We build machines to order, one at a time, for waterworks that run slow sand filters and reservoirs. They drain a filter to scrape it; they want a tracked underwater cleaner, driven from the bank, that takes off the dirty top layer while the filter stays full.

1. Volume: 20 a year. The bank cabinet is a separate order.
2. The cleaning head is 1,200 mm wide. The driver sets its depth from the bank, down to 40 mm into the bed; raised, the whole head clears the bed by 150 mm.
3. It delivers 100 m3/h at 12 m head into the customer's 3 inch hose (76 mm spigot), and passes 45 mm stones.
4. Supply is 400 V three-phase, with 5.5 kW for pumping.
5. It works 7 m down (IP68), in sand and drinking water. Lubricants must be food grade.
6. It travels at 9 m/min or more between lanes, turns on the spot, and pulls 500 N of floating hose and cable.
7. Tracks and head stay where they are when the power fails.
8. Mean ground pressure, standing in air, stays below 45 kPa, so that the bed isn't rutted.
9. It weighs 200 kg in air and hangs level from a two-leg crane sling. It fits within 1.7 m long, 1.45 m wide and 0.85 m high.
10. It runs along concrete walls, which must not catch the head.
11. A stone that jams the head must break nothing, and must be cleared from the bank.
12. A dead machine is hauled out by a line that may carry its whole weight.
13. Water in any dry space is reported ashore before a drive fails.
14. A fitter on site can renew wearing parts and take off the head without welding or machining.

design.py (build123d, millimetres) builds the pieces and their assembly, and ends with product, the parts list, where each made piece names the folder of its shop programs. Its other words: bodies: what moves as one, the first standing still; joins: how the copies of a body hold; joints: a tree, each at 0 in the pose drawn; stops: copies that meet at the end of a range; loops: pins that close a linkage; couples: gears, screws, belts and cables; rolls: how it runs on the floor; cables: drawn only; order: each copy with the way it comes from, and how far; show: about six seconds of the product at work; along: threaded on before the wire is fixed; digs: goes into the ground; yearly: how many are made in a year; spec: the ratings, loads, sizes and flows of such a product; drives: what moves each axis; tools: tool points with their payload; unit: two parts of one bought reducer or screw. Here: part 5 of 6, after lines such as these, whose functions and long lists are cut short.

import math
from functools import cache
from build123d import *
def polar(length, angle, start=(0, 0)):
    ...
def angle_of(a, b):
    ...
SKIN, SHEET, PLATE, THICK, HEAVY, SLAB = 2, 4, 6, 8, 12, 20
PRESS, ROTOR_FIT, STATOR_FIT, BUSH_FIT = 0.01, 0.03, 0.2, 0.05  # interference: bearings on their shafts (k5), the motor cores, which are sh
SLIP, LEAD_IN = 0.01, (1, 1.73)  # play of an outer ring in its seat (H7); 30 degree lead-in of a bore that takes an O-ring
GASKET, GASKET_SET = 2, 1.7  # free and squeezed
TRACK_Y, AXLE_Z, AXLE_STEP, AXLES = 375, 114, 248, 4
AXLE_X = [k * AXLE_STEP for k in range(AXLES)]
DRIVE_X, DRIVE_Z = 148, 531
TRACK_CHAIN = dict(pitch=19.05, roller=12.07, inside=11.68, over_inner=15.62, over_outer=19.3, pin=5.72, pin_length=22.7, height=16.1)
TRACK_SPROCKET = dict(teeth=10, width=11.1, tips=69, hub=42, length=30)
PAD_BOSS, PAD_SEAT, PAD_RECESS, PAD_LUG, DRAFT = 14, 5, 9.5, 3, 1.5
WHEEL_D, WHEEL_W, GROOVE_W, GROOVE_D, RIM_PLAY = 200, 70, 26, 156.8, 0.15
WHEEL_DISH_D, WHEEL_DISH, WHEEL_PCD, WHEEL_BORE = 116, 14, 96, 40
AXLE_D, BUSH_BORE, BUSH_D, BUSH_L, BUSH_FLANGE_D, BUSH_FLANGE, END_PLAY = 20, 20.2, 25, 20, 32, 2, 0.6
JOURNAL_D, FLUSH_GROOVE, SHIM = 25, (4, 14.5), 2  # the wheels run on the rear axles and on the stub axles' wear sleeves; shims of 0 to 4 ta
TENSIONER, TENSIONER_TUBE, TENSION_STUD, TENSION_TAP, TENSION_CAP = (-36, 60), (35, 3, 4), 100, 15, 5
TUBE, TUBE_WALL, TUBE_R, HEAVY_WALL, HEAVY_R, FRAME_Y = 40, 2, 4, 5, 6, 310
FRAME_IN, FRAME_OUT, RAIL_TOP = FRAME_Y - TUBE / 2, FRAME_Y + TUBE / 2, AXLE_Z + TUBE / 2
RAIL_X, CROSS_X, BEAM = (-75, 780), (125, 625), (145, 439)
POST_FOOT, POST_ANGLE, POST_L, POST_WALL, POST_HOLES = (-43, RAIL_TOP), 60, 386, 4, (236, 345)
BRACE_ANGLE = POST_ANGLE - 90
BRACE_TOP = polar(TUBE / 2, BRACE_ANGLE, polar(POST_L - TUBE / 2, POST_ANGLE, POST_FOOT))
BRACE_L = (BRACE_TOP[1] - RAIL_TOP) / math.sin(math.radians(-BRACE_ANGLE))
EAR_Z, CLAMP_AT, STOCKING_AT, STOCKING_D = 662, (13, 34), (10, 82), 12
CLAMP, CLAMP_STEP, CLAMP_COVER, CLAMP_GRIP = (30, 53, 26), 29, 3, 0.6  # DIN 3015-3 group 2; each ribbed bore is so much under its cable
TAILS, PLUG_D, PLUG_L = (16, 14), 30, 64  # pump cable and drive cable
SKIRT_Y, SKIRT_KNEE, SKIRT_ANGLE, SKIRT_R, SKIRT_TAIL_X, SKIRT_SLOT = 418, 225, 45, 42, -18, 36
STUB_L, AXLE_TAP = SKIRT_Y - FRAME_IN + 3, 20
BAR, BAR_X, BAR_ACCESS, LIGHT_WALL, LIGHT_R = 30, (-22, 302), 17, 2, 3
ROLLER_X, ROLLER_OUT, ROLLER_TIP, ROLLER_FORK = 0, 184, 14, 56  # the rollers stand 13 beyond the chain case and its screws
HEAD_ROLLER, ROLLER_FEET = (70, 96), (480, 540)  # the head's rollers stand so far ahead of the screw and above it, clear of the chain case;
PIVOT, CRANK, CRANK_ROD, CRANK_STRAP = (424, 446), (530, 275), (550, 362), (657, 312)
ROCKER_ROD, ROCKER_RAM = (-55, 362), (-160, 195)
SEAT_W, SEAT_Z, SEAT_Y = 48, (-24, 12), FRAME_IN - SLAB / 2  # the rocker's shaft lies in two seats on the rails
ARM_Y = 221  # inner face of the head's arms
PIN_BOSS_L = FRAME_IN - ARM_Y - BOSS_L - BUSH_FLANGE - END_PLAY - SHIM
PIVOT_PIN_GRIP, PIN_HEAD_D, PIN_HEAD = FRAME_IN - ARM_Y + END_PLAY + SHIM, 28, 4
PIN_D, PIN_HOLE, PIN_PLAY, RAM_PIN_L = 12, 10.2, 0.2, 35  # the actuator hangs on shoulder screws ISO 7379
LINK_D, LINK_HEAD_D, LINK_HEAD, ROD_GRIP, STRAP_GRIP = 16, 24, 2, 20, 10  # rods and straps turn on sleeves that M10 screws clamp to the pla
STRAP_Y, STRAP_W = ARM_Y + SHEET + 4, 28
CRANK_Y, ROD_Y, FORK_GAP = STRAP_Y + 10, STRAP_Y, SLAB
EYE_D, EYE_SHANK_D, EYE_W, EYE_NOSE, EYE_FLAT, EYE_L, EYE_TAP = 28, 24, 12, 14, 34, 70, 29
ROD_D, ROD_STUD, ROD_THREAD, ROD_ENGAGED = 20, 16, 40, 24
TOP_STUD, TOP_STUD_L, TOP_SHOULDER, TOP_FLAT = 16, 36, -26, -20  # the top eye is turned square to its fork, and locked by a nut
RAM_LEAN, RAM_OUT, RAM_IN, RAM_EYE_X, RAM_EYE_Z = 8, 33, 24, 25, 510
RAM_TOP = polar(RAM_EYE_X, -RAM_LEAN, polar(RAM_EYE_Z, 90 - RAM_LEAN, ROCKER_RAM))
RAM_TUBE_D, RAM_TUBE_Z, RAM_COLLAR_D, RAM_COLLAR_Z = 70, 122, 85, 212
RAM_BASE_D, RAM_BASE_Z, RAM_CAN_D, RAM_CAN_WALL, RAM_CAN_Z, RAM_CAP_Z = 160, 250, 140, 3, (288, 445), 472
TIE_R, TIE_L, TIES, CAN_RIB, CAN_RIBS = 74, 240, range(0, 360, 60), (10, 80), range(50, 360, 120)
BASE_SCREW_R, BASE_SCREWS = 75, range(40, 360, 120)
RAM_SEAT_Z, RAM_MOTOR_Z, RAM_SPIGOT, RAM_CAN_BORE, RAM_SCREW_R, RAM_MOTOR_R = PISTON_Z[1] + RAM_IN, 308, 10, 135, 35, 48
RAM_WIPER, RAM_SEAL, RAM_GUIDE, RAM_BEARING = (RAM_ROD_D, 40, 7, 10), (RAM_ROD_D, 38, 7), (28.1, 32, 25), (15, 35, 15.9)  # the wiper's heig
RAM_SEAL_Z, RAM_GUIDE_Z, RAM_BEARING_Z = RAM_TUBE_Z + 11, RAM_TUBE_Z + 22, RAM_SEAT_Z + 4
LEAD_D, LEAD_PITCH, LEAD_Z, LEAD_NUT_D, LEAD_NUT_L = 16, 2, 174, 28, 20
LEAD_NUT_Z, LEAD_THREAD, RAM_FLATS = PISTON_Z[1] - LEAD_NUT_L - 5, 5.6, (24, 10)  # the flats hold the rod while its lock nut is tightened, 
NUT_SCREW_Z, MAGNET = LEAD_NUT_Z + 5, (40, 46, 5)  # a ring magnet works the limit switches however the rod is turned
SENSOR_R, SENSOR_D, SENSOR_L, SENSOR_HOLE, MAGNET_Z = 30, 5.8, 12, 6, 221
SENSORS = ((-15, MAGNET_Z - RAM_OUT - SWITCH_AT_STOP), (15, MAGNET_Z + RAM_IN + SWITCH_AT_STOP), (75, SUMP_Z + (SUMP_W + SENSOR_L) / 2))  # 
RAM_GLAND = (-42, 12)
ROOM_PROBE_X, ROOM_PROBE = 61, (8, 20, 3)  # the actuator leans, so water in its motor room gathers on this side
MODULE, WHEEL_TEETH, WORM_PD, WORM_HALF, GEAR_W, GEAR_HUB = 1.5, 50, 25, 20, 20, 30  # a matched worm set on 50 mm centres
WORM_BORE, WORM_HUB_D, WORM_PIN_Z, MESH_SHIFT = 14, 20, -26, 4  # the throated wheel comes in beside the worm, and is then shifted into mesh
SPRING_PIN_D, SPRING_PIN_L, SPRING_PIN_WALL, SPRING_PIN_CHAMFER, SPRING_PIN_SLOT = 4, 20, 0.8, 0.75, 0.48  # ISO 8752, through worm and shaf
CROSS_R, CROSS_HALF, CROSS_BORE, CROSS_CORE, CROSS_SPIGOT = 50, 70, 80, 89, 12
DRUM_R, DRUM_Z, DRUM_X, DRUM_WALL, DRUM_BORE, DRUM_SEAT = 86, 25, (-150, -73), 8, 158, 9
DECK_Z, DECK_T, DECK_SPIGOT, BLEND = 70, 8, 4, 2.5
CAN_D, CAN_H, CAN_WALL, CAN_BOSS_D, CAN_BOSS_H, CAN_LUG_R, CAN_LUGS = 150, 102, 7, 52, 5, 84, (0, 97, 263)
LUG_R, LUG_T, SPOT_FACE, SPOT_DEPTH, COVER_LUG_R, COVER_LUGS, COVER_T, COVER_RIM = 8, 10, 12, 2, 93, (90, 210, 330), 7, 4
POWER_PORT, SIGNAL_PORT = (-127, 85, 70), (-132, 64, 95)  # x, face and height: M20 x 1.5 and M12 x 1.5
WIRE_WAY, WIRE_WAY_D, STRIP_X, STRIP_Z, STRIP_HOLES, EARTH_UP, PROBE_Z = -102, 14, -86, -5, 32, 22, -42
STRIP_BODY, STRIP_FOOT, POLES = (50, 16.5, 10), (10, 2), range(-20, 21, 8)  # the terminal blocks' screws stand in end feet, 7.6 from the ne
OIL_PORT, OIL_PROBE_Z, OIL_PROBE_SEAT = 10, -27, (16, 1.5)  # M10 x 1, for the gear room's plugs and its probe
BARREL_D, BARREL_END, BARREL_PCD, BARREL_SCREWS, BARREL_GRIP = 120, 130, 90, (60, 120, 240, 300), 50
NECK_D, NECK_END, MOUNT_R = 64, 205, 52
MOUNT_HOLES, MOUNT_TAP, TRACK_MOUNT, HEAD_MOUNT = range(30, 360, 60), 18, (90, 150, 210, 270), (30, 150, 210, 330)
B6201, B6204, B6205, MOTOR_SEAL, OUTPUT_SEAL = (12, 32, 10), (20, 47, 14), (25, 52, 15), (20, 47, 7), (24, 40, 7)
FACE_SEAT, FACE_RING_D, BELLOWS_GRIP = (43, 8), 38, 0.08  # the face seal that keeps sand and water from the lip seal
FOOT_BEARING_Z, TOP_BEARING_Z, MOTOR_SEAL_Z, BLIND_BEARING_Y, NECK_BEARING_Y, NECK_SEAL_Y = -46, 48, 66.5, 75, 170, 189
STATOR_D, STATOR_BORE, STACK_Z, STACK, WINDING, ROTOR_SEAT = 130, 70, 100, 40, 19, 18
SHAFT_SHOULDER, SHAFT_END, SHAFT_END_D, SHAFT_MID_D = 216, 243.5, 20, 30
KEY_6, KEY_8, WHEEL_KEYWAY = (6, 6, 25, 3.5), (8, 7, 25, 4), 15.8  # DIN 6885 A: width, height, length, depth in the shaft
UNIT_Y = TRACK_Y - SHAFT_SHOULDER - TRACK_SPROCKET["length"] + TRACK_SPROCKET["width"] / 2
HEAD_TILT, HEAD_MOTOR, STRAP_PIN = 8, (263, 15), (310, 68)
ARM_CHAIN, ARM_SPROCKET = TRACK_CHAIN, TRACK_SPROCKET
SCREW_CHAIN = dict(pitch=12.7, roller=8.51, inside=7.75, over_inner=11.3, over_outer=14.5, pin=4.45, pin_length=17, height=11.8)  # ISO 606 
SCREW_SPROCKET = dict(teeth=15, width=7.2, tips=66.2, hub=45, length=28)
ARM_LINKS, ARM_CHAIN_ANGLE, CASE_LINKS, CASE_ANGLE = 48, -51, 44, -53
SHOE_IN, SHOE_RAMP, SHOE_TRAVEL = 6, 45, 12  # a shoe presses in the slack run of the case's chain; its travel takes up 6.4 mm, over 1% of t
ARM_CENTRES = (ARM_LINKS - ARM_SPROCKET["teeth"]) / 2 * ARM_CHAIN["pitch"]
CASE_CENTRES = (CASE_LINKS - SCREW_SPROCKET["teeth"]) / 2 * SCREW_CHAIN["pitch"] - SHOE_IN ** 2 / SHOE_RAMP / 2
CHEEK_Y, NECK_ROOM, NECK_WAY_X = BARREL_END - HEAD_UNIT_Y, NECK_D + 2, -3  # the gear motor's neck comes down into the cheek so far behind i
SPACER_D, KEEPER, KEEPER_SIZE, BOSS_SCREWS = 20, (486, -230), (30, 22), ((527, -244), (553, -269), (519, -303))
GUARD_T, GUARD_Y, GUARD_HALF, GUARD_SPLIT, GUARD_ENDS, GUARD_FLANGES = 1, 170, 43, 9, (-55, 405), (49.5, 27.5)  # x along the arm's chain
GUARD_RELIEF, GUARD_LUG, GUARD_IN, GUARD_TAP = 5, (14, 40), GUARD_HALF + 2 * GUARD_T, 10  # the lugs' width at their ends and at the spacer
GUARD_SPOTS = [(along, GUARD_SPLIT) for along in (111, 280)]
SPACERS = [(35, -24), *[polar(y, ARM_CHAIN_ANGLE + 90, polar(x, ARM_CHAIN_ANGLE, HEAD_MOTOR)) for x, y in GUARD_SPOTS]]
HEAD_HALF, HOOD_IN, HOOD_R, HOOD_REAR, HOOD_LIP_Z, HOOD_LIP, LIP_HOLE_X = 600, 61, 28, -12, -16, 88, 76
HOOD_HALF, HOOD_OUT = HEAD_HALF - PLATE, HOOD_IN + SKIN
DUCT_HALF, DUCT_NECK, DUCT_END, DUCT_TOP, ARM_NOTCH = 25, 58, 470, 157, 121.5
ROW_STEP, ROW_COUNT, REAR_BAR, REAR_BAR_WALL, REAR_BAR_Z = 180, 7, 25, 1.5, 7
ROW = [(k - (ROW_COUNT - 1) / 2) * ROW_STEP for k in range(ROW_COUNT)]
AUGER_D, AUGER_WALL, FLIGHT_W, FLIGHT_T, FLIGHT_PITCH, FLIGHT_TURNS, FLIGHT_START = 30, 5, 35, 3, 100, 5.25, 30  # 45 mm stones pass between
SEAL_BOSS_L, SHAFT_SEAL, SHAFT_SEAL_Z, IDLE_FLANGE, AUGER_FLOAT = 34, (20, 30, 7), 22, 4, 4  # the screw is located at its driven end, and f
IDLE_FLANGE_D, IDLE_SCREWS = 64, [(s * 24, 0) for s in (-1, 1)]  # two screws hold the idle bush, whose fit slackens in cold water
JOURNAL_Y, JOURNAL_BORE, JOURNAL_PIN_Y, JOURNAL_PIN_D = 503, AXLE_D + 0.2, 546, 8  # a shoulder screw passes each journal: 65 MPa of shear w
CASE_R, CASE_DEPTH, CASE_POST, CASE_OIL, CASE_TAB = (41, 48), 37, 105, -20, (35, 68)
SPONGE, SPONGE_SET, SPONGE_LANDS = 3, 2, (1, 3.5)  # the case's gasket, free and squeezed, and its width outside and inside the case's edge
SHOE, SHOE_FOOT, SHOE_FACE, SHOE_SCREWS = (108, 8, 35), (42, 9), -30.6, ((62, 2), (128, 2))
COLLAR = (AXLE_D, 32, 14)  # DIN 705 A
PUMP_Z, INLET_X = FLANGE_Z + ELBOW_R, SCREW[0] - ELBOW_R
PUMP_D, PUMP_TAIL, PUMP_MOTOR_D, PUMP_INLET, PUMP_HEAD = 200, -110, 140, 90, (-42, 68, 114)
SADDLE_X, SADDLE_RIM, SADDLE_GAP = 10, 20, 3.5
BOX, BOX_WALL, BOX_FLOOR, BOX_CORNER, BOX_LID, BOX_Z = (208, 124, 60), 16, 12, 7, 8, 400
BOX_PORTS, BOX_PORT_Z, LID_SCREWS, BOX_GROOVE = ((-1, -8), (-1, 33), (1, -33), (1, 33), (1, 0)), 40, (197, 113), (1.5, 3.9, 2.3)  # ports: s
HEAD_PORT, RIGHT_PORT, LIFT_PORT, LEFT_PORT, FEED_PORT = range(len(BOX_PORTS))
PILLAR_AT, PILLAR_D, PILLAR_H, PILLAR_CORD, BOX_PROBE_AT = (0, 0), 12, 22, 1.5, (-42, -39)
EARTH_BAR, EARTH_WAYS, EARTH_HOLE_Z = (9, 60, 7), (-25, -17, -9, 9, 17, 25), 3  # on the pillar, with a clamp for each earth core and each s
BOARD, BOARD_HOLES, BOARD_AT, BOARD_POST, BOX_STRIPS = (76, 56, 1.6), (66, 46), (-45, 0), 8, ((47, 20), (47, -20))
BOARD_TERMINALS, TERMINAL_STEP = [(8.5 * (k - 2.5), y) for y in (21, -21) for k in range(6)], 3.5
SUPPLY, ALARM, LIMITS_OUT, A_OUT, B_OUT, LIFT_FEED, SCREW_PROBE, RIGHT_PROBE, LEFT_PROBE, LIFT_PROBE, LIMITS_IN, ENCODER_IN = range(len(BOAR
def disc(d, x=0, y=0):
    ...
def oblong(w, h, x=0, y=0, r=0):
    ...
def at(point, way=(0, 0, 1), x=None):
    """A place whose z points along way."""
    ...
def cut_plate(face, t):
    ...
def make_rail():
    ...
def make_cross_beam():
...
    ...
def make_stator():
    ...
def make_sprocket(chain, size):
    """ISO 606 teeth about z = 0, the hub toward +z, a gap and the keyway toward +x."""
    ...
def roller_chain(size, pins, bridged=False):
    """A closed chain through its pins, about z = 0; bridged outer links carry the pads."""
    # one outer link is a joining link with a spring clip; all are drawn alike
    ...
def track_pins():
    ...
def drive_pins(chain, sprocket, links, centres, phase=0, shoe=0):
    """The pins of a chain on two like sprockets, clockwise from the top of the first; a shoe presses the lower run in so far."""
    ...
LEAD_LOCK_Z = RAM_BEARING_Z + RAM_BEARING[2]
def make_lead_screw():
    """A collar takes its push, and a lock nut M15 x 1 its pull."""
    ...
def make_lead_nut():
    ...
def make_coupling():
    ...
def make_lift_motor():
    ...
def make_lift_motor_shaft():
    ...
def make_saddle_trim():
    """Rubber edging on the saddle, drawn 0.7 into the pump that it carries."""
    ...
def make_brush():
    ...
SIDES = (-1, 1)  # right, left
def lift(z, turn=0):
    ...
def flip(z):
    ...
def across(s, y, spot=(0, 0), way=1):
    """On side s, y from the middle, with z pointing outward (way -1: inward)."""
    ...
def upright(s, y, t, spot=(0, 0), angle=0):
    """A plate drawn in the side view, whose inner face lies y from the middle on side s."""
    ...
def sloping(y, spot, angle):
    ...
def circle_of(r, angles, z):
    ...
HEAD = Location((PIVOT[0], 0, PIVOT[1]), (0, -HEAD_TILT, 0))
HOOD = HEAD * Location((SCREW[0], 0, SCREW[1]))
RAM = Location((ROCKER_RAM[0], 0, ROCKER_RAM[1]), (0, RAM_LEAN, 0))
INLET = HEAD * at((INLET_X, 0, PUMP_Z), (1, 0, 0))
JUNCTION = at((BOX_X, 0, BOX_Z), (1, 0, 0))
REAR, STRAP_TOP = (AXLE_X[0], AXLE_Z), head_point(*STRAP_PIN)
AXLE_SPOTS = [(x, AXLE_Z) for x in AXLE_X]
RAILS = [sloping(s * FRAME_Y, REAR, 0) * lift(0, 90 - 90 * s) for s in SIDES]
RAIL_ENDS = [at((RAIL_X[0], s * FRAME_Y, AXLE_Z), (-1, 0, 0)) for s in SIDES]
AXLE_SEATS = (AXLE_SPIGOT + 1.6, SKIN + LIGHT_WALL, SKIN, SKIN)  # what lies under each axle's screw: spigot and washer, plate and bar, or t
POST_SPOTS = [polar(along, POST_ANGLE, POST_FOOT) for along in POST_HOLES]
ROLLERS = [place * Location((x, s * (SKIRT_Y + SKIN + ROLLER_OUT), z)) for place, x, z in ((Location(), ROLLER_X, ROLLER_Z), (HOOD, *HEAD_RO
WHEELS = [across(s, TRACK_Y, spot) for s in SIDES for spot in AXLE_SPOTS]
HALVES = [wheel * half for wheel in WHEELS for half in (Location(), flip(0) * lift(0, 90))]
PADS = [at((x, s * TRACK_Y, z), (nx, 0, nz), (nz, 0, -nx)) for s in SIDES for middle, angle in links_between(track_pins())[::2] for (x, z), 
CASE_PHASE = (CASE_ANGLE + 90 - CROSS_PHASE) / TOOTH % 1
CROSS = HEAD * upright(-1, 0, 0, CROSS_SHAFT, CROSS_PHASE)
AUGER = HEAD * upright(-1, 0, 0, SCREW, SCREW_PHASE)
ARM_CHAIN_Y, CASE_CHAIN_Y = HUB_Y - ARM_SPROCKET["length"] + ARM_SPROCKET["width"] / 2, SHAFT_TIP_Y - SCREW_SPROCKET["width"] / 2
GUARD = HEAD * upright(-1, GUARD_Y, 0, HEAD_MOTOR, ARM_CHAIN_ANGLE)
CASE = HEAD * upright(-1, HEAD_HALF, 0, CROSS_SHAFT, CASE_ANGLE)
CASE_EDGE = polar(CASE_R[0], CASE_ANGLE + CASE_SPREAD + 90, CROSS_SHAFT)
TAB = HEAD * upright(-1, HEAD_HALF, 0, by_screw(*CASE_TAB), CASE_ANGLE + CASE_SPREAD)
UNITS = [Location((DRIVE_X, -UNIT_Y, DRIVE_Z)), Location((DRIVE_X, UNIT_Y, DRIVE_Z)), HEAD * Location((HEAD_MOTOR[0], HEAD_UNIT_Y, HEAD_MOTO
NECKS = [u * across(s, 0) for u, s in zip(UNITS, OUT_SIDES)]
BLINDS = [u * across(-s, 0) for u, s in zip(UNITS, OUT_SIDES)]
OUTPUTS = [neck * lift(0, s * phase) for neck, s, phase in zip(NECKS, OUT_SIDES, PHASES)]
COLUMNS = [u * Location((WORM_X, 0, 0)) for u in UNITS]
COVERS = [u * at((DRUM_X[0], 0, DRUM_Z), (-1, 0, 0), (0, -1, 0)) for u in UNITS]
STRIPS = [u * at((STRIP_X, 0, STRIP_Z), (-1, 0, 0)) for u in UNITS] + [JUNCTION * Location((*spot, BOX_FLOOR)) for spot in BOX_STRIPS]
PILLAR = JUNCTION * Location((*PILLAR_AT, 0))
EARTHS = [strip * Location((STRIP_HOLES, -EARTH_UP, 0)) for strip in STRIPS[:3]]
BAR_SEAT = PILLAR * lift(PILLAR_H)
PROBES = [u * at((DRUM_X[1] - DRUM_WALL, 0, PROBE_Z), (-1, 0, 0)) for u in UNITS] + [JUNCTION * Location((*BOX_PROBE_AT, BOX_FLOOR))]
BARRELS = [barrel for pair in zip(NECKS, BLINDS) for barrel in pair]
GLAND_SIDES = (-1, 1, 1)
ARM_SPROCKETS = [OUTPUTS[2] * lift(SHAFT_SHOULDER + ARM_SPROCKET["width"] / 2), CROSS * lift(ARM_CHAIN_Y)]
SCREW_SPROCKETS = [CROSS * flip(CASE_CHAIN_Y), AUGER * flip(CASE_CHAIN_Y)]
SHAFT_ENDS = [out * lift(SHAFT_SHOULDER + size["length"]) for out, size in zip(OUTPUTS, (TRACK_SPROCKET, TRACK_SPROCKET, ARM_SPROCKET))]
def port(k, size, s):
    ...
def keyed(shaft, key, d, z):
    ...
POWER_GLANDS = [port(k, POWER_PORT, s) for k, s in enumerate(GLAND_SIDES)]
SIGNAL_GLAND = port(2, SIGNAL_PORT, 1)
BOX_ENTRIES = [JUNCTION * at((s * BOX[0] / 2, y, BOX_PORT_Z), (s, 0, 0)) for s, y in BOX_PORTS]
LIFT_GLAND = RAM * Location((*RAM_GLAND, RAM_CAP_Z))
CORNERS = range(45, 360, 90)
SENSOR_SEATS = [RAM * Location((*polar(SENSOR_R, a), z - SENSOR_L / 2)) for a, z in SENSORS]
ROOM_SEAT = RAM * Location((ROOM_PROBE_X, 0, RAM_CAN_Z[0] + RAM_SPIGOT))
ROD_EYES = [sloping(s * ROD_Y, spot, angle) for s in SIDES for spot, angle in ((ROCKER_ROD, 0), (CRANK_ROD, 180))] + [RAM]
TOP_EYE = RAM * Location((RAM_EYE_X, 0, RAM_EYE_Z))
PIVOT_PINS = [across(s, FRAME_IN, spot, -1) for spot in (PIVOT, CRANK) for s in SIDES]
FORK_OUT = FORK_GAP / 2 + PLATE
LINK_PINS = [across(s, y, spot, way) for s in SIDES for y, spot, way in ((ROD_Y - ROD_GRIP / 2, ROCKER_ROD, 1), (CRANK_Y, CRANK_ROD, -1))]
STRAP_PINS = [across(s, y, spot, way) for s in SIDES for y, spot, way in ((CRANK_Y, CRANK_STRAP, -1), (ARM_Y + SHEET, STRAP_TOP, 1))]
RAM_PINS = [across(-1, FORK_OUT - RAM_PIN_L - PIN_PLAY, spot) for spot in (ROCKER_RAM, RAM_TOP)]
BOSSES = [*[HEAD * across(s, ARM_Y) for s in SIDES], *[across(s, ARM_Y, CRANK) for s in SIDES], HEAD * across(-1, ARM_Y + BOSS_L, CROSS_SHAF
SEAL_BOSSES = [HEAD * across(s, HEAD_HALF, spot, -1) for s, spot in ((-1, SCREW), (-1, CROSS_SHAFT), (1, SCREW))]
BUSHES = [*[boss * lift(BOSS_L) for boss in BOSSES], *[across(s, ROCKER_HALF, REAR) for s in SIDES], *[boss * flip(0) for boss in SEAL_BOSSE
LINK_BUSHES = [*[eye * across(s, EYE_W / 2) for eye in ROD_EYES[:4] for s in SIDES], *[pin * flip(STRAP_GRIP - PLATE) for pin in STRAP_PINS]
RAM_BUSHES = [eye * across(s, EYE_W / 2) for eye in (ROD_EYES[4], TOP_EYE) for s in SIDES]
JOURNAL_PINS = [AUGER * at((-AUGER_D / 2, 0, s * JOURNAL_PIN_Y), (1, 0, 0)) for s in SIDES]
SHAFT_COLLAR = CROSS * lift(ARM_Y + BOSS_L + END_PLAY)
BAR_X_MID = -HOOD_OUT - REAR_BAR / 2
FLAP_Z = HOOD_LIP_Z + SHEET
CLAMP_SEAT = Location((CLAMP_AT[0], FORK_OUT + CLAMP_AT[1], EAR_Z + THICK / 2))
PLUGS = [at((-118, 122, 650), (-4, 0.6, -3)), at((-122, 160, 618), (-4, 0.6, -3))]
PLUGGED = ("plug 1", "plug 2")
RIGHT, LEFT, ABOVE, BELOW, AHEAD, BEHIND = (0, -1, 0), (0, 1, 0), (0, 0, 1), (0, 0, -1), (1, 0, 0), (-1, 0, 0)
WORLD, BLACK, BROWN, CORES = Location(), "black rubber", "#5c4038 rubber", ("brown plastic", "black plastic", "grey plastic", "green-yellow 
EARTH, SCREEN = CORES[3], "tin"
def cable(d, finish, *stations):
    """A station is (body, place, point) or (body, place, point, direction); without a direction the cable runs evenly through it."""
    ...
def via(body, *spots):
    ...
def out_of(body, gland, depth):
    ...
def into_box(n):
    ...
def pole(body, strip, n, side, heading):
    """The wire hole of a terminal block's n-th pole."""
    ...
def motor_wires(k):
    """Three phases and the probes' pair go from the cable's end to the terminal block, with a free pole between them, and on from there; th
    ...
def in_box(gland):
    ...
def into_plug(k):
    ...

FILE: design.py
def box_wire(colour, start, strip, n, side):
    """A core from a cable's end to one of the junction box's terminal blocks."""
    x, y = BOX_STRIPS[strip]
    return cable(2, colour, start, ("frame", JUNCTION, (x + POLES[n], y + side * 14, 46)), ("frame", JUNCTION, (x + POLES[n], y + side * 17, BOX_FLOOR + 15), BELOW), pole("frame", STRIPS[3 + strip], n, side, -side))


def earth_wire(colour, gland, n):
    """An earth core or a screen's drain wire, from its cable's end to a clamp of its own on the earth bar."""
    side, y = BOX_PORTS[gland][0], EARTH_WAYS[n]
    return cable(2, colour, in_box(gland), ("frame", BAR_SEAT, (side * 30, y, 22)), ("frame", BAR_SEAT, (side * 14, y, 7)), ("frame", BAR_SEAT, (side * 3, y, EARTH_HOLE_Z), (-side, 0, 0)))


def board_wire(start, terminal, pin):
    """A core from a cable's end to one pin of a terminal on the monitor board."""
    side = math.copysign(1, BOARD_TERMINALS[terminal][1])
    x, y = BOARD_AT[0] + BOARD_TERMINALS[terminal][0] + side * (0.5 - pin) * TERMINAL_STEP, BOARD_TERMINALS[terminal][1]
    return cable(1.5, CORES[4 + pin], start, ("frame", JUNCTION, (x, y + side * 10, 46)), ("frame", JUNCTION, (x, y + side * 16, 33), BELOW),
                 ("frame", JUNCTION, (x, y + side * 4, BOX_FLOOR + BOARD_POST + 6), (0, -side, 0)))


def ram_wire(d, colour, *stations):
    return cable(d, colour, *stations, ("actuator", RAM, (*RAM_GLAND, RAM_CAN_Z[1] - RAM_SPIGOT), ABOVE))


def sensor_wire(k, colour, aside):
    """A lead of a limit switch or of the leak probe, up through the actuator's base and past its motor."""
    (a, z), way_z = SENSORS[k], RAM_MOTOR_Z - 5
    spots = [(SENSOR_R, z + SENSOR_L / 2, ABOVE), (SENSOR_R, way_z - 6, ABOVE), (SENSOR_R + 6, way_z, AHEAD), (RAM_MOTOR_R + 7, way_z, AHEAD), *[(RAM_MOTOR_R + 13, RAM_MOTOR_Z + up, ABOVE) for up in (2, 90)]]
    return ram_wire(1.2, colour, *[("actuator", RAM * lift(0, a), (r, aside, high), along) for r, high, along in spots], ("actuator", RAM, (0, 10 * k - 10 + aside, RAM_MOTOR_Z + 119), BEHIND))


def tail(k):
    return [*[("frame", CLAMP_SEAT, (s * (CLAMP[0] / 2 + 2), SIDES[k] * CLAMP_STEP / 2, CLAMP[2] / 2), BEHIND) for s in (1, -1)], *via("frame", ((-58, 62, 684), (-62, 108, 668))[k]), *[(PLUGGED[k], PLUGS[k], (0, 0, z), ABOVE) for z in (0, 29)]]


# The bank cabinet is left out. It has the isolator, a 30 mA residual-current device and a fuse for each circuit; its stop button and the loss of radio
# open the main contactor, which feeds every drive, through a safety relay.
#   400 V three-phase, 32 A supply
#     pump 5.5 kW, 11 A, 70 A at start: motor starter, which its thermal switches trip, and a relay that reports its leak probe; pump cable 4G2.5 + 4 x 0.75, from the pump plug
#     track motors 370 W, 1.1 A, 2.5 A peak: one inverter each, with overload trip and sine filter; drive cable to the junction box, 7G0.75 from there
#     screw motor 370 W, 1.1 A, 2.5 A peak: an inverter with sine filter, which stops the screw and backs it off at 1.5 times the rated torque; drive cable, 4G0.75 from the head's plug
#   48 V, 5 A, from a power supply in the cabinet
#     lift motor 60 W, 1.7 A: H-bridge with LC filter, whose current limit is set on a load cell to 5500 N, 2.1 A at most; drive cable, then the lift cable, 2 x 0.75 + 8 x 0.25 screened
#   24 V, 1 A, from a power supply in the cabinet
#     limit switches and leak probes, 30 mA: monitor board, which reports to the cabinet's inputs by the drive cable; the screw motor's probes have a 2 x 0.75 cable
#     each gear motor has a probe in its oil and one in its terminal room, the junction box has one, and the actuator has two on one pair of cores; the limit switches open, so a broken wire stops the lift
#     the lift motor's encoder, 15 mA, and its line driver, 30 mA: the board sends both channels as RS-422 pairs, which end in 120 ohms; the cabinet counts from the upper
#     limit switch, and shows and repeats the depth of the skim
#   The drive cable is a hybrid: 12G0.75 for the nine phases, 48 V and earth, laid round a screened 5 x 2 x 0.25 of twisted pairs for 24 V, alarm, limits and the two channels.
#   Earth runs in both cables: to the pump, and to the earth bar on the frame's pillar, where each gear housing's core and each screen has a clamp of its own. The box's glands are plastic.
#   The worms and the lead screw hold their loads, so there are no brakes; the driver steers by sight, so the tracks have no encoders.
CABLES = [
    *[cable(12, BLACK, *out_of("frame", POWER_GLANDS[k], 30), *via("frame", *[(x, s * y, z) for x, y, z in ((72, 293, 607), (183, 290, 594), (275, 285, 550), (345, 258, 492), (340, 195, 442), (270, 176, 433))]), *into_box((RIGHT_PORT, LEFT_PORT)[k])) for k, s in enumerate(SIDES)],
    cable(12, BLACK, *out_of("head", POWER_GLANDS[2], 30), *via("head", (815, -140, 555), (800, -150, 485), (700, -150, 455), (500, -155, 457)), *via("frame", (370, -158, 412)), *into_plug(0)),
    cable(7, BLACK, *out_of("head", SIGNAL_GLAND, 33), *via("head", (755, -102, 620), (690, -104, 590), (600, -112, 545), (480, -135, 462)), *via("frame", (350, -140, 385)), *into_plug(1)),
    cable(9, BLACK, *out_of("actuator", LIFT_GLAND, RAM_CAP_Z - RAM_CAN_Z[1] + RAM_SPIGOT), *via("actuator", (-152, 42, 716), (-165, 74, 680), (-140, 92, 612), (-60, 92, 585), (-26, 55, 530)),
          *via("frame", (-45, 62, 430), (-88, 62, 310), (-40, 70, 235), (90, 140, 290), (180, 166, 350)), *into_box(LIFT_PORT)),
    cable(TAILS[0], BROWN, *[("head", HEAD, (PUMP_HEAD[0], -y, PUMP_HEAD[2] - 50), RIGHT) for y in (26, 60)], *via("head", (430, -114, 506), (482, -164, 520), (430, -214, 522)),
          *via("frame", (335, -180, 548), (240, -60, 582), (190, 8, 690), (115, 26, 712)), *tail(0)),
    cable(TAILS[1], BROWN, *[("frame", BOX_ENTRIES[FEED_PORT], (0, 0, z), ABOVE) for z in (-BOX_WALL - 2, 28)], *via("frame", (258, 168, 408), (295, 130, 470), (235, 55, 580), (165, 42, 685), (90, 47, 690)), *tail(1)),
    *[wire for k in range(3) for wire in motor_wires(k)],
    *[box_wire(CORES[n], in_box(gland), strip, start + n, side) for motor, strip, start, out in ((RIGHT_PORT, 0, 0, 1), (LEFT_PORT, 0, 3, 1), (HEAD_PORT, 1, 0, -1)) for n in range(3) for gland, side in ((motor, out), (FEED_PORT, -out))],
    *[box_wire(colour, in_box(gland), 1, n, side) for n, colour in ((4, "red plastic"), (5, "blue plastic")) for gland, side in ((LIFT_PORT, -1), (FEED_PORT, 1))],
    *[earth_wire(colour, gland, n) for n, (colour, gland) in enumerate(((SCREEN, LIFT_PORT), (SCREEN, FEED_PORT), (EARTH, HEAD_PORT), (EARTH, FEED_PORT), (EARTH, RIGHT_PORT), (EARTH, LEFT_PORT)))],
    *[board_wire(in_box(gland), k, pin) for gland, terminals in ((FEED_PORT, (SUPPLY, ALARM, LIMITS_OUT, A_OUT, B_OUT)), (LIFT_PORT, (LIFT_FEED, LIFT_PROBE, LIMITS_IN, ENCODER_IN)),
                                                                 (HEAD_PORT, [SCREW_PROBE]), (RIGHT_PORT, [RIGHT_PROBE]), (LEFT_PORT, [LEFT_PROBE])) for k in terminals for pin in range(2)],
    *[board_wire(("frame", PROBES[3], (-4 - 4 * pin, 0, 3), ABOVE), SCREW_PROBE, pin) for pin in range(2)],
    *[ram_wire(2, colour, ("actuator", RAM, (10, y, RAM_MOTOR_Z + 112), (-1, 0, 0.4))) for colour, y in (("red plastic", 6), ("blue plastic", 12))],
    *[ram_wire(1.5, CORES[n], ("actuator", RAM, (-5, 3 * n, RAM_MOTOR_Z + 112), (-1, 0, 0.4))) for n in (0, 1, 2, 4)],
    *[sensor_wire(k, colour, aside) for k in range(2) for colour, aside in (("red plastic", -1.4), ("white plastic", 0), ("blue plastic", 1.4))],
    *[sensor_wire(2, colour, aside) for colour, aside in zip(CORES[4:], (-1, 1))],
    *[ram_wire(1.2, colour, *[("actuator", ROOM_SEAT, (0, aside, z), ABOVE) for z in (ROOM_PROBE[2], 100)], ("actuator", RAM, (0, aside - 5, RAM_MOTOR_Z + 119), BEHIND)) for colour, aside in zip(CORES[4:], (-1, 1))],
]


if __name__ == "__main__":
    def each(piece, places):
        return [piece.moved(place) for place in places]

    cap, button, bolt = (lambda d, length, kind=kind: make_screw(kind, d, length) for kind in HEADS)
    assembly = Compound(children=[
        *each(make_rail(), RAILS),  # Rail
        *each(make_cross_beam(), [across(1, 0, (x, AXLE_Z)) for x in CROSS_X]),  # Cross beam
        across(1, 0, BEAM) * make_top_beam(),  # Top beam-1
        *each(make_post(), [sloping(s * FRAME_Y, POST_FOOT, POST_ANGLE) for s in SIDES]),  # Post
        *each(make_brace(), [sloping(s * FRAME_Y, polar(BRACE_L, BRACE_ANGLE, BRACE_TOP), BRACE_ANGLE + 180) for s in SIDES]),  # Brace
        *each(make_motor_mount(), [upright(s, UNIT_Y + BARREL_END, HEAVY, (DRIVE_X, DRIVE_Z)) for s in SIDES]),  # Motor mount
        *each(make_pivot_plate(), [upright(s, FRAME_IN - THICK, THICK) for s in SIDES]),  # Pivot plate
        *each(make_pin_boss(), PIVOT_PINS),  # Pin boss
        upright(-1, -SLAB / 2, SLAB) * make_mast(),  # Mast-1
        *each(make_fork_plate(), [upright(s, FORK_GAP / 2, PLATE) for s in SIDES]),  # Fork plate
        *each(make_cable_ear(), [at((0, s * FORK_OUT, EAR_Z - s * THICK / 2), (0, 0, s)) for s in SIDES]),  # Cable ear
        *each(make_fork_stay(), [upright(s, FORK_OUT, SHEET) for s in SIDES]),  # Fork stay
        JUNCTION * lift(-PLATE) * make_box_bracket(),  # Box bracket-1
        PILLAR * make_earth_pillar(),  # Earth pillar-1
        PILLAR * lift(BOX_FLOOR / 2) * make_o_ring(9.5, PILLAR_CORD),  # Pillar O-ring-1
        *each(make_stub_axle(), [across(s, SKIRT_Y - STUB_L, spot) for s in SIDES for spot in AXLE_SPOTS[1:]]),  # Stub axle
        *each(make_wear_sleeve(), [across(s, FRAME_OUT, spot) for s in SIDES for spot in AXLE_SPOTS[1:]]),  # Wear sleeve
        *each(make_rear_axle(), [across(s, 0, REAR) for s in SIDES]),  # Rear axle
        *each(make_tension_block(), RAILS),  # Tension block
        *each(make_tension_cap(), RAIL_ENDS),  # Tension cap
        *each(make_studding(8, TENSION_STUD), [end * lift(RAIL_X[0] - AXLE_X[0] + JOURNAL_D / 2 + TENSION_STUD - TENSION_TAP + 1.5) for end in RAIL_ENDS]),  # Tension stud
        *each(make_lock_nut(8), [end * lift(TENSION_CAP) for end in RAIL_ENDS]),  # Tension nut
        across(-1, SKIRT_Y) * make_right_side_plate(),  # Right side plate-1
        at((0, SKIRT_Y, 0), (0, 1, 0), (-1, 0, 0)) * make_left_side_plate(),  # Left side plate-1
        *each(ring(8.4, 16, 1.6), [across(s, REAR_AXLE_Y[1], REAR) for s in SIDES]),  # Axle washer
        *each(button(8, 20), [across(s, SKIRT_Y + seat, spot) for s in SIDES for seat, spot in zip(AXLE_SEATS, AXLE_SPOTS)]),  # Axle screw
        *each(button(5, 8), [across(s, FRAME_OUT + SKIN, spot) for s in SIDES for spot in POST_SPOTS]),  # Plate screw
        *each(make_roller_bar(), [at((0, s * (SKIRT_Y + SKIN + BAR / 2), AXLE_Z), (1, 0, 0), (0, 0, -s)) for s in SIDES]),  # Roller bar
        *each(make_roller_arm(), [roller * at((0, -s * ROLLER_OUT, 0), (0, s, 0), (0, 0, 1)) for roller, s in zip(ROLLERS, 2 * SIDES)]),  # Roller arm
        *each(make_guide_roller(), ROLLERS),  # Guide roller
        *each(ring(PIN_HOLE, LINK_D, FORK_W), [roller * lift(-FORK_W / 2) for roller in ROLLERS]),  # Roller sleeve
        *each(button(10, 40), [roller * lift(BAR / 2) for roller in ROLLERS]),  # Roller pin
        *each(make_nut(10), [roller * flip(-BAR / 2) for roller in ROLLERS]),  # Roller nut

        *each(make_wheel_half(), HALVES),  # Wheel half
        *each(make_wheel_sleeve(), WHEELS),  # Wheel sleeve
        *each(cap(6, 35), [half * spot for half in HALVES for spot in circle_of(WHEEL_PCD / 2, (90, 270), WHEEL_W / 2 - WHEEL_DISH)]),  # Wheel screw
        *each(roller_chain(TRACK_CHAIN, track_pins(), True), [upright(s, TRACK_Y, 0) for s in SIDES]),  # Track chain
        *each(make_track_pad(), PADS),  # Track pad
        *each(cap(5, 10), [pad * lift(PAD_SEAT) for pad in PADS]),  # Pad screw
        *each(make_sprocket(TRACK_CHAIN, TRACK_SPROCKET), [out * flip(TRACK_Y - UNIT_Y) for out in OUTPUTS[:2]]),  # Track sprocket

        *each(make_gear_housing(), UNITS),  # Gear housing
        *each(make_motor_can(), [column * lift(DECK_Z) for column in COLUMNS]),  # Motor can
        *each(make_o_ring(STATOR_D, 2), [column * lift(DECK_Z + 0.8) for column in COLUMNS]),  # Can O-ring
        *each(ring(6.4, 11, 0.7), [column * spot for column in COLUMNS for spot in circle_of(CAN_LUG_R, CAN_LUGS, DECK_Z + LUG_T)]),  # Can washer
        *each(cap(6, 20), [column * spot for column in COLUMNS for spot in circle_of(CAN_LUG_R, CAN_LUGS, DECK_Z + LUG_T + 0.7)]),  # Can screw
        *each(make_stator(), [column * lift(STACK_Z) for column in COLUMNS]),  # Stator
        *each(ring(ROTOR_SEAT, STATOR_BORE - 0.7, STACK), [column * lift(STACK_Z) for column in COLUMNS]),  # Rotor
        *each(make_worm_shaft(), COLUMNS),  # Worm shaft
        *each(make_worm(), COLUMNS),  # Worm
        *each(make_spring_pin_pin(), [column * at((0, SPRING_PIN_L / 2, WORM_PIN_Z), (0, 1, 0), (0, 0, 1)) for column in COLUMNS]),  # Worm pin
        *each(make_inner_ring(B6201), [column * lift(FOOT_BEARING_Z) for column in COLUMNS]),  # Foot bearing inner
        *each(make_outer_ring(B6201), [column * lift(FOOT_BEARING_Z) for column in COLUMNS]),  # Foot bearing outer
        *each(make_inner_ring(B6204), [column * lift(TOP_BEARING_Z) for column in COLUMNS]),  # Top bearing inner
        *each(make_outer_ring(B6204), [column * lift(TOP_BEARING_Z) for column in COLUMNS]),  # Top bearing outer
        *each(make_circlip(20), [column * lift(TOP_BEARING_Z + B6204[2]) for column in COLUMNS]),  # Worm circlip
        *each(make_circlip(47), [column * lift(TOP_BEARING_Z + B6204[2]) for column in COLUMNS]),  # Column circlip
        *each(make_lip_seal(MOTOR_SEAL), [column * flip(MOTOR_SEAL_Z + MOTOR_SEAL[2]) for column in COLUMNS]),  # Motor seal
        *each(make_output_shaft(), OUTPUTS),  # Output shaft
        *each(make_worm_wheel(), OUTPUTS),  # Worm wheel
        *each(make_slip_hub(), OUTPUTS),  # Slip hub
        *each(make_key(KEY_8), [keyed(out, KEY_8, B6205[0], 0) for out in OUTPUTS]),  # Wheel key
        *each(make_circlip(25), [out * flip(-GEAR_HUB / 2) for out in OUTPUTS]),  # Wheel circlip
        *each(make_output_barrel(), NECKS),  # Output barrel
        *each(make_blind_barrel(), BLINDS),  # Blind barrel
        *each(make_o_ring(CROSS_BORE - 4, 2.5), [barrel * lift(CROSS_HALF - CROSS_SPIGOT / 2) for barrel in BARRELS]),  # Barrel O-ring
        *each(cap(5, 60), [barrel * spot for barrel in BARRELS for spot in circle_of(BARREL_PCD / 2, BARREL_SCREWS, CROSS_HALF + BARREL_GRIP)]),  # Barrel screw
        *each(make_inner_ring(B6205), [neck * lift(NECK_BEARING_Y) for neck in NECKS]),  # Neck bearing inner
        *each(make_outer_ring(B6205), [neck * lift(NECK_BEARING_Y) for neck in NECKS]),  # Neck bearing outer
        *each(make_inner_ring(B6204), [blind * lift(BLIND_BEARING_Y) for blind in BLINDS]),  # Blind bearing inner
        *each(make_outer_ring(B6204), [blind * lift(BLIND_BEARING_Y) for blind in BLINDS]),  # Blind bearing outer
        *each(make_lip_seal(OUTPUT_SEAL), [neck * lift(NECK_SEAL_Y) for neck in NECKS]),  # Output seal
        *each(make_face_seat(), [neck * lift(NECK_END - FACE_SEAT[1]) for neck in NECKS]),  # Face seat
        *each(make_face_ring(), [neck * lift(NECK_END) for neck in NECKS]),  # Face ring

        *each(make_set_screw(OIL_PORT, 8), [u * spot for u in UNITS for spot in OIL_PLUGS]),  # Oil plug
        *each(make_oil_probe(), [u * OIL_PROBE for u in UNITS]),  # Oil probe
        *each(make_drum_cover(), COVERS),  # Drum cover
        *each(make_o_ring(DRUM_BORE - 5, 3), [cover * lift(-DRUM_SEAT / 2) for cover in COVERS]),  # Cover O-ring
        *each(cap(6, 20), [cover * spot for cover in COVERS for spot in circle_of(COVER_LUG_R, COVER_LUGS, COVER_T + COVER_RIM)]),  # Cover screw
        *each(make_terminal_strip(), STRIPS),  # Terminal strip
        *each(cap(3, 8), [strip * Location((s * STRIP_HOLES, 0, STRIP_FOOT[1])) for strip in STRIPS for s in SIDES]),  # Strip screw
        *each(ring(5.3, 10, 0.6), [*EARTHS, BAR_SEAT * lift(EARTH_BAR[2])]),  # Earth washer
        *each(make_earth_lug(), [earth * lift(0.6) for earth in EARTHS]),  # Earth lug
        *each(button(5, 6), [earth * lift(1.4) for earth in EARTHS]),  # Earth screw
        *each(cut_plate(oblong(24, 12), 3), PROBES),  # Leak probe
        *each(make_gland(20, 13), [*POWER_GLANDS, LIFT_GLAND]),  # Gland
        SIGNAL_GLAND * make_gland(12, 7),  # Signal gland-1
        *each(make_plug(20), [port(k, POWER_PORT, -s) for k, s in enumerate(GLAND_SIDES)]),  # Port plug
        *each(make_plug(12), [port(k, SIGNAL_PORT, s) for k in range(3) for s in SIDES][:-1]),  # Signal plug
        *each(make_key(KEY_6), [*[keyed(out, KEY_6, SHAFT_END_D, (SHAFT_SHOULDER + SHAFT_END) / 2) for out in OUTPUTS], *[keyed(CROSS, KEY_6, AXLE_D, y) for y in KEY_Y], keyed(AUGER, KEY_6, AXLE_D, KEY_Y[1])]),  # Sprocket key
        *each(ring(8.4, 23, 4), SHAFT_ENDS),  # Shaft washer
        *each(button(8, 20), [end * lift(4) for end in SHAFT_ENDS]),  # Shaft screw
        *each(bolt(8, 25), [neck * spot for neck in NECKS[:2] for spot in circle_of(MOUNT_R, TRACK_MOUNT, BARREL_END + HEAVY)]),  # Mount bolt
        *each(ring(8.4, 16, 1.6), [NECKS[2] * spot for spot in circle_of(MOUNT_R, HEAD_MOUNT, BARREL_END + THICK)]),  # Cheek washer
        *each(bolt(8, 25), [NECKS[2] * spot for spot in circle_of(MOUNT_R, HEAD_MOUNT, BARREL_END + THICK + 1.6)]),  # Cheek bolt

        *each(make_rocker_seat(), [upright(s, FRAME_IN - SLAB, SLAB, REAR) for s in SIDES]),  # Rocker seat
        across(1, 0, REAR) * make_rocker_shaft(),  # Rocker shaft-1
        *each(cap(8, 30), [at((AXLE_X[0], s * SEAT_Y, AXLE_Z + SEAT_Z[0]), BELOW) for s in SIDES]),  # Seat screw
        across(1, 0, REAR) * make_rocker_tube(),  # Rocker tube-1
        *each(make_ram_lever(), [upright(s, FORK_GAP / 2, PLATE, REAR) for s in SIDES]),  # Ram lever
        *each(make_rod_lever(), [upright(s, ROD_Y - ROD_GRIP / 2 - PLATE, PLATE, REAR) for s in SIDES]),  # Rod lever
        *each(make_push_rod(), [sloping(s * ROD_Y, ((ROCKER_ROD[0] + CRANK_ROD[0]) / 2, CRANK_ROD[1]), 0) for s in SIDES]),  # Push rod
        *each(make_rod_eye(), ROD_EYES),  # Rod eye
        *each(make_nut(ROD_STUD), [eye * lift(EYE_L) for eye in ROD_EYES]),  # Lock nut
        *each(make_crank(), [upright(s, CRANK_Y, PLATE) for s in SIDES]),  # Crank
        *each(make_strap(), [upright(s, STRAP_Y, PLATE, CRANK_STRAP, angle_of(CRANK_STRAP, STRAP_TOP)) for s in SIDES]),  # Strap
        *each(make_boss(), BOSSES),  # Boss
        *each(make_bush(), BUSHES),  # Bush
        *each(make_link_bush(), LINK_BUSHES),  # Link bush
        *each(make_ram_bush(), RAM_BUSHES),  # Ram bush
        *each(make_pivot_pin(), PIVOT_PINS),  # Pivot pin
        *each(ring(AXLE_D, 28, SHIM), [*[pin * lift(z) for pin in PIVOT_PINS for z in (PIN_BOSS_L, PIVOT_PIN_GRIP - SHIM)], *[across(s, FRAME_IN - SLAB, REAR, -1) for s in SIDES]]),  # Shim
        *each(make_circlip(20), [pin * lift(PIVOT_PIN_GRIP) for pin in PIVOT_PINS]),  # Pin circlip
        *each(make_rod_sleeve(), LINK_PINS),  # Rod sleeve
        *each(button(10, 40), [pin * lift(ROD_GRIP + LINK_HEAD) for pin in LINK_PINS]),  # Rod pin
        *each(make_strap_sleeve(), STRAP_PINS),  # Strap sleeve
        *each(button(10, 30), [pin * lift(STRAP_GRIP + LINK_HEAD) for pin in STRAP_PINS]),  # Strap pin
        *each(make_shoulder_screw(PIN_D, RAM_PIN_L + PIN_PLAY), RAM_PINS),  # Ram pin
        *each(ring(13, 24, 2.5), [across(1, FORK_OUT, spot) for spot in (ROCKER_RAM, RAM_TOP)]),  # Ram washer
        *each(make_nut(10), [pin * flip(-t) for pin, t in zip((*LINK_PINS, *STRAP_PINS, *RAM_PINS), (*[PLATE] * 4, *[PLATE, SHEET] * 2, 0, 0))]),  # Pin nut

        RAM * make_ram_tube(),  # Ram tube-1
        RAM * make_ram_rod(),  # Ram rod-1
        RAM * make_ram_base(),  # Ram base-1
        RAM * lift(RAM_CAN_Z[0]) * make_ram_can(),  # Ram can-1
        *each(make_can_rib(), [RAM * lift(0, a) * upright(-1, -SHEET / 2, SHEET, (RAM_CAN_D / 2, RAM_CAN_Z[0] + 1)) for a in CAN_RIBS]),  # Can rib
        *each(cap(5, 10), [RAM * spot for spot in circle_of(BASE_SCREW_R, BASE_SCREWS, RAM_CAN_Z[0])]),  # Base screw
        RAM * make_ram_cap(),  # Ram cap-1
        TOP_EYE * make_top_eye(),  # Top eye-1
        RAM * Location((RAM_EYE_X, 0, RAM_CAP_Z)) * make_nut(TOP_STUD),  # Eye nut-1
        *each(make_studding(6, TIE_L), [RAM * spot for spot in circle_of(TIE_R, TIES, (RAM_BASE_Z + RAM_CAP_Z + TIE_L) / 2)]),  # Tie rod
        *each(make_nut(6), [RAM * spot * end for spot in circle_of(TIE_R, TIES, 0) for end in (flip(RAM_BASE_Z), lift(RAM_CAP_Z))]),  # Tie nut
        *each(make_o_ring(RAM_CAN_BORE - 5, 3), [RAM * lift(z) for z in (RAM_CAN_Z[0] + RAM_SPIGOT / 2 - 0.5, RAM_CAN_Z[1] - RAM_SPIGOT / 2 + 0.5)]),  # Ram O-ring
        RAM * lift(RAM_SEAT_Z - 4) * make_o_ring(RAM_COLLAR_D - 3, 2),  # Collar O-ring-1
        *each(cap(6, 50), [RAM * spot for spot in circle_of(RAM_SCREW_R, CORNERS, RAM_MOTOR_Z - 12)]),  # Collar screw
        RAM * flip(RAM_TUBE_Z + RAM_WIPER[2]) * make_rod_wiper(),  # Rod wiper-1
        RAM * flip(RAM_SEAL_Z + RAM_SEAL[2] + 0.5) * make_rod_seal(),  # Rod seal-1
        RAM * flip(RAM_SEAL_Z) * make_circlip(38),  # Seal circlip-1
        RAM * lift(RAM_GUIDE_Z) * ring(RAM_GUIDE[0], RAM_GUIDE[1] + BUSH_FIT, RAM_GUIDE[2]),  # Rod guide-1
        RAM * make_lead_screw(),  # Lead screw-1
        RAM * lift(LEAD_NUT_Z) * make_lead_nut(),  # Lead nut-1
        RAM * lift(LEAD_NUT_Z + LEAD_NUT_L) * make_circlip(LEAD_NUT_D),  # Nut circlip-1
        RAM * at((-LEAD_NUT_D / 2 - 7, 0, NUT_SCREW_Z), (-1, 0, 0)) * make_set_screw(6, 10),  # Nut screw-1
        RAM * lift(MAGNET_Z - MAGNET[2] / 2) * ring(*MAGNET),  # Magnet-1
        *each(cut_plate(disc(SENSOR_D), SENSOR_L), SENSOR_SEATS[:2]),  # Limit switch
        SENSOR_SEATS[2] * cut_plate(disc(SENSOR_D), SENSOR_L),  # Ram probe-1
        ROOM_SEAT * cut_plate(oblong(*ROOM_PROBE[:2]), ROOM_PROBE[2]),  # Room probe-1
        RAM * lift(RAM_BEARING_Z) * make_inner_ring(RAM_BEARING),  # Thrust bearing inner-1
        RAM * lift(RAM_BEARING_Z) * make_outer_ring(RAM_BEARING),  # Thrust bearing outer-1
        RAM * flip(RAM_BEARING_Z) * make_circlip(35),  # Base circlip-1
        RAM * lift(LEAD_LOCK_Z) * make_bearing_nut(),  # Bearing nut-1
        RAM * lift(LEAD_LOCK_Z + LEAD_THREAD) * make_coupling(),  # Coupling-1
        RAM * lift(RAM_MOTOR_Z) * make_lift_motor(),  # Lift motor-1
        RAM * lift(RAM_MOTOR_Z) * make_lift_motor_shaft(),  # Lift motor shaft-1
        *each(cap(5, 16), [RAM * spot for spot in circle_of(RAM_MOTOR_R, range(0, 360, 90), RAM_MOTOR_Z + 7)]),  # Lift motor screw

        HEAD * across(-1, ARM_Y) * make_right_arm(),  # Right arm-1
        HEAD * at((0, ARM_Y, 0), (0, 1, 0), (-1, 0, 0)) * make_left_arm(),  # Left arm-1
        *each(button(5, 6), [HEAD * across(-1, ARM_Y + SHEET, spot) for spot in BOSS_SCREWS]),  # Boss screw
        HEAD * upright(-1, ARM_Y + SHEET, THICK, KEEPER, 35) * make_keeper(),  # Keeper-1
        HEAD * across(-1, ARM_Y + SHEET + THICK, KEEPER) * cap(6, 20),  # Keeper screw-1
        HEAD * across(-1, ARM_Y, KEEPER, -1) * make_nut(6),  # Keeper nut-1
        HEAD * upright(-1, CHEEK_Y, THICK) * make_motor_cheek(),  # Motor cheek-1
        HEAD * upright(1, CHEEK_Y, SHEET) * make_plain_cheek(),  # Plain cheek-1
        INLET * lift(-GASKET_SET - PLATE) * make_bulkhead(),  # Bulkhead-1
        HEAD * at((SADDLE_X - PLATE, 0, PUMP_Z), (1, 0, 0)) * make_saddle(),  # Saddle-1
        HEAD * at((SADDLE_X - PLATE, 0, PUMP_Z), (1, 0, 0)) * make_saddle_trim(),  # Saddle trim-1
        *each(make_spacer(), [HEAD * across(s, CHEEK_Y, spot) for s in SIDES for spot in SPACERS]),  # Spacer
        *each(button(8, 20), [HEAD * across(s, ARM_Y + SHEET, spot) for s in SIDES for spot in SPACERS]),  # Arm screw
        HOOD * lift(HOOD_IN) * make_hood(),  # Hood-1
        *each(make_roller_foot(), [HOOD * upright(s, y, SHEET) for s in SIDES for y in ROLLER_FEET]),  # Roller foot
        *each(make_duct_wall(), [HOOD * at((x, 0, 0), (1, 0, 0)) for x in (-DUCT_HALF - SKIN, DUCT_HALF)]),  # Duct wall
        *each(make_duct_roof(), [HOOD * lift(DUCT_TOP, 90 * s) * Location((DUCT_NECK, 0, 0), (0, ROOF_ANGLE, 0)) * lift(-SKIN) for s in SIDES]),  # Duct roof
        HOOD * lift(DUCT_TOP, 90) * make_duct_flange(),  # Duct flange-1
        HOOD * upright(-1, HOOD_HALF, PLATE) * make_drive_end_plate(),  # Drive end plate-1
        HOOD * upright(1, HOOD_HALF, PLATE) * make_idle_end_plate(),  # Idle end plate-1
        *each(make_seal_boss(), SEAL_BOSSES),  # Seal boss
        *each(make_lip_seal(SHAFT_SEAL), [boss * lift(SHAFT_SEAL_Z) for boss in SEAL_BOSSES]),  # Shaft seal
        *each(make_seal_guard(), [boss * lift(SEAL_BOSS_L) for boss in SEAL_BOSSES]),  # Seal guard
        SEAL_BOSSES[2] * flip(0) * make_idle_bush(),  # Idle bush-1
        *each(cap(5, 10), [SEAL_BOSSES[2] * flip(0) * Location((*spot, IDLE_FLANGE)) for spot in IDLE_SCREWS]),  # Idle screw
        HOOD * across(-1, 0, (BAR_X_MID, REAR_BAR_Z)) * make_rear_bar(),  # Rear bar-1
        HOOD * Location((BAR_X_MID, 0, REAR_BAR_Z - REAR_BAR / 2)) * make_brush(),  # Brush-1
        *each(bolt(5, 40), [HOOD * Location((BAR_X_MID, y, REAR_BAR_Z + REAR_BAR / 2)) for y in ROW]),  # Brush bolt
        *each(make_lock_nut(5), [HOOD * Location((BAR_X_MID, y, 0)) * flip(REAR_BAR_Z - REAR_BAR / 2 - SHEET) for y in ROW]),  # Brush nut
        HOOD * lift(HOOD_LIP_Z) * make_flap(),  # Flap-1
        HOOD * Location((LIP_HOLE_X, 0, FLAP_Z)) * make_flap_strip(),  # Flap strip-1
        *each(button(5, 16), [HOOD * Location((LIP_HOLE_X, y, FLAP_Z + SKIN)) for y in ROW]),  # Flap screw
        *each(make_lock_nut(5), [HOOD * Location((LIP_HOLE_X, y, 0)) * flip(HOOD_LIP_Z - SKIN) for y in ROW]),  # Flap nut
        AUGER * make_auger_tube(),  # Auger tube-1
        AUGER * lift(FLIGHT_START) * make_right_hand_flight(),  # Right-hand flight-1
        AUGER * lift(-FLIGHT_START - FLIGHT_PITCH * FLIGHT_TURNS, 360 * FLIGHT_TURNS % 360) * make_left_hand_flight(),  # Left-hand flight-1
        AUGER * make_drive_journal(),  # Drive journal-1
        AUGER * flip(0) * make_idle_journal(),  # Idle journal-1
        *each(make_shoulder_screw(JOURNAL_PIN_D, AUGER_D, 3 * SLIP), JOURNAL_PINS),  # Journal screw
        *each(make_lock_nut(6), [pin * flip(0) for pin in JOURNAL_PINS]),  # Journal nut
        CROSS * make_cross_shaft(),  # Cross shaft-1
        SHAFT_COLLAR * make_shaft_collar(),  # Shaft collar-1
        SHAFT_COLLAR * at((AXLE_D / 2 + 8, 0, COLLAR[2] / 2), (1, 0, 0)) * make_set_screw(6, 8),  # Set screw-1
        *each(make_sprocket(ARM_CHAIN, ARM_SPROCKET), ARM_SPROCKETS),  # Arm sprocket
        *each(make_sprocket(SCREW_CHAIN, SCREW_SPROCKET), SCREW_SPROCKETS),  # Screw sprocket
        *each(make_set_screw(6, 10), [hub * at((AXLE_D / 2 - KEY_6[3] + KEY_6[1] + 10, 0, size["length"] / 2), (1, 0, 0)) for hub, size in zip((ARM_SPROCKETS[1], *SCREW_SPROCKETS), (ARM_SPROCKET, SCREW_SPROCKET, SCREW_SPROCKET))]),  # Sprocket screw
        HEAD * upright(-1, ARM_CHAIN_Y, 0, HEAD_MOTOR, ARM_CHAIN_ANGLE) * roller_chain(ARM_CHAIN, drive_pins(ARM_CHAIN, ARM_SPROCKET, ARM_LINKS, ARM_CENTRES)),  # Arm chain-1
        GUARD * make_lower_guard(),  # Lower guard-1
        GUARD * make_upper_guard(),  # Upper guard-1
        *each(make_guard_lug(), [GUARD * Location((x, 0, GUARD_LUG_Z)) for x, _ in GUARD_SPOTS]),  # Guard lug
        *each(button(4, 8), [GUARD * at((x, s * (GUARD_IN + GUARD_T), GUARD_SCREW_Z), (0, s, 0)) for s in SIDES for x, _ in GUARD_SPOTS]),  # Guard screw
        CASE * lift(CASE_CHAIN_Y - HEAD_HALF) * roller_chain(SCREW_CHAIN, drive_pins(SCREW_CHAIN, SCREW_SPROCKET, CASE_LINKS, CASE_CENTRES, CASE_PHASE, SHOE_IN)),  # Case chain-1
        CASE * Location((CASE_CENTRES / 2, SHOE_FACE, 0)) * make_chain_shoe(),  # Chain shoe-1
        *each(ring(6.4, 18, 1.6), [CASE * Location((*spot, SHOE_FOOT[1])) for spot in SHOE_SCREWS]),  # Shoe washer
        *each(button(6, 16), [CASE * Location((*spot, SHOE_FOOT[1] + 1.6)) for spot in SHOE_SCREWS]),  # Shoe screw
        CASE * make_case_gasket(),  # Case gasket-1
        HEAD * upright(-1, HEAD_HALF + SPONGE_SET, 0, CASE_EDGE, CASE_ANGLE + CASE_SPREAD) * at((0, 0, 0), (0, -1, 0)) * make_case_band(),  # Case band-1
        CASE * lift(CASE_DEPTH) * make_case_lid(),  # Case lid-1
        TAB * make_case_tab(),  # Case tab-1
        TAB * lift(SHEET) * cap(6, 10),  # Tab screw-1
        CASE * Location((CASE_POST, 0, 0)) * ring(6.4, 12, CASE_DEPTH),  # Case post-1
        CASE * Location((CASE_POST, 0, CASE_DEPTH + SKIN)) * button(6, 45),  # Case screw-1
        CASE * Location((CASE_OIL, 0, CASE_DEPTH + SKIN)) * button(5, 6),  # Grease screw-1
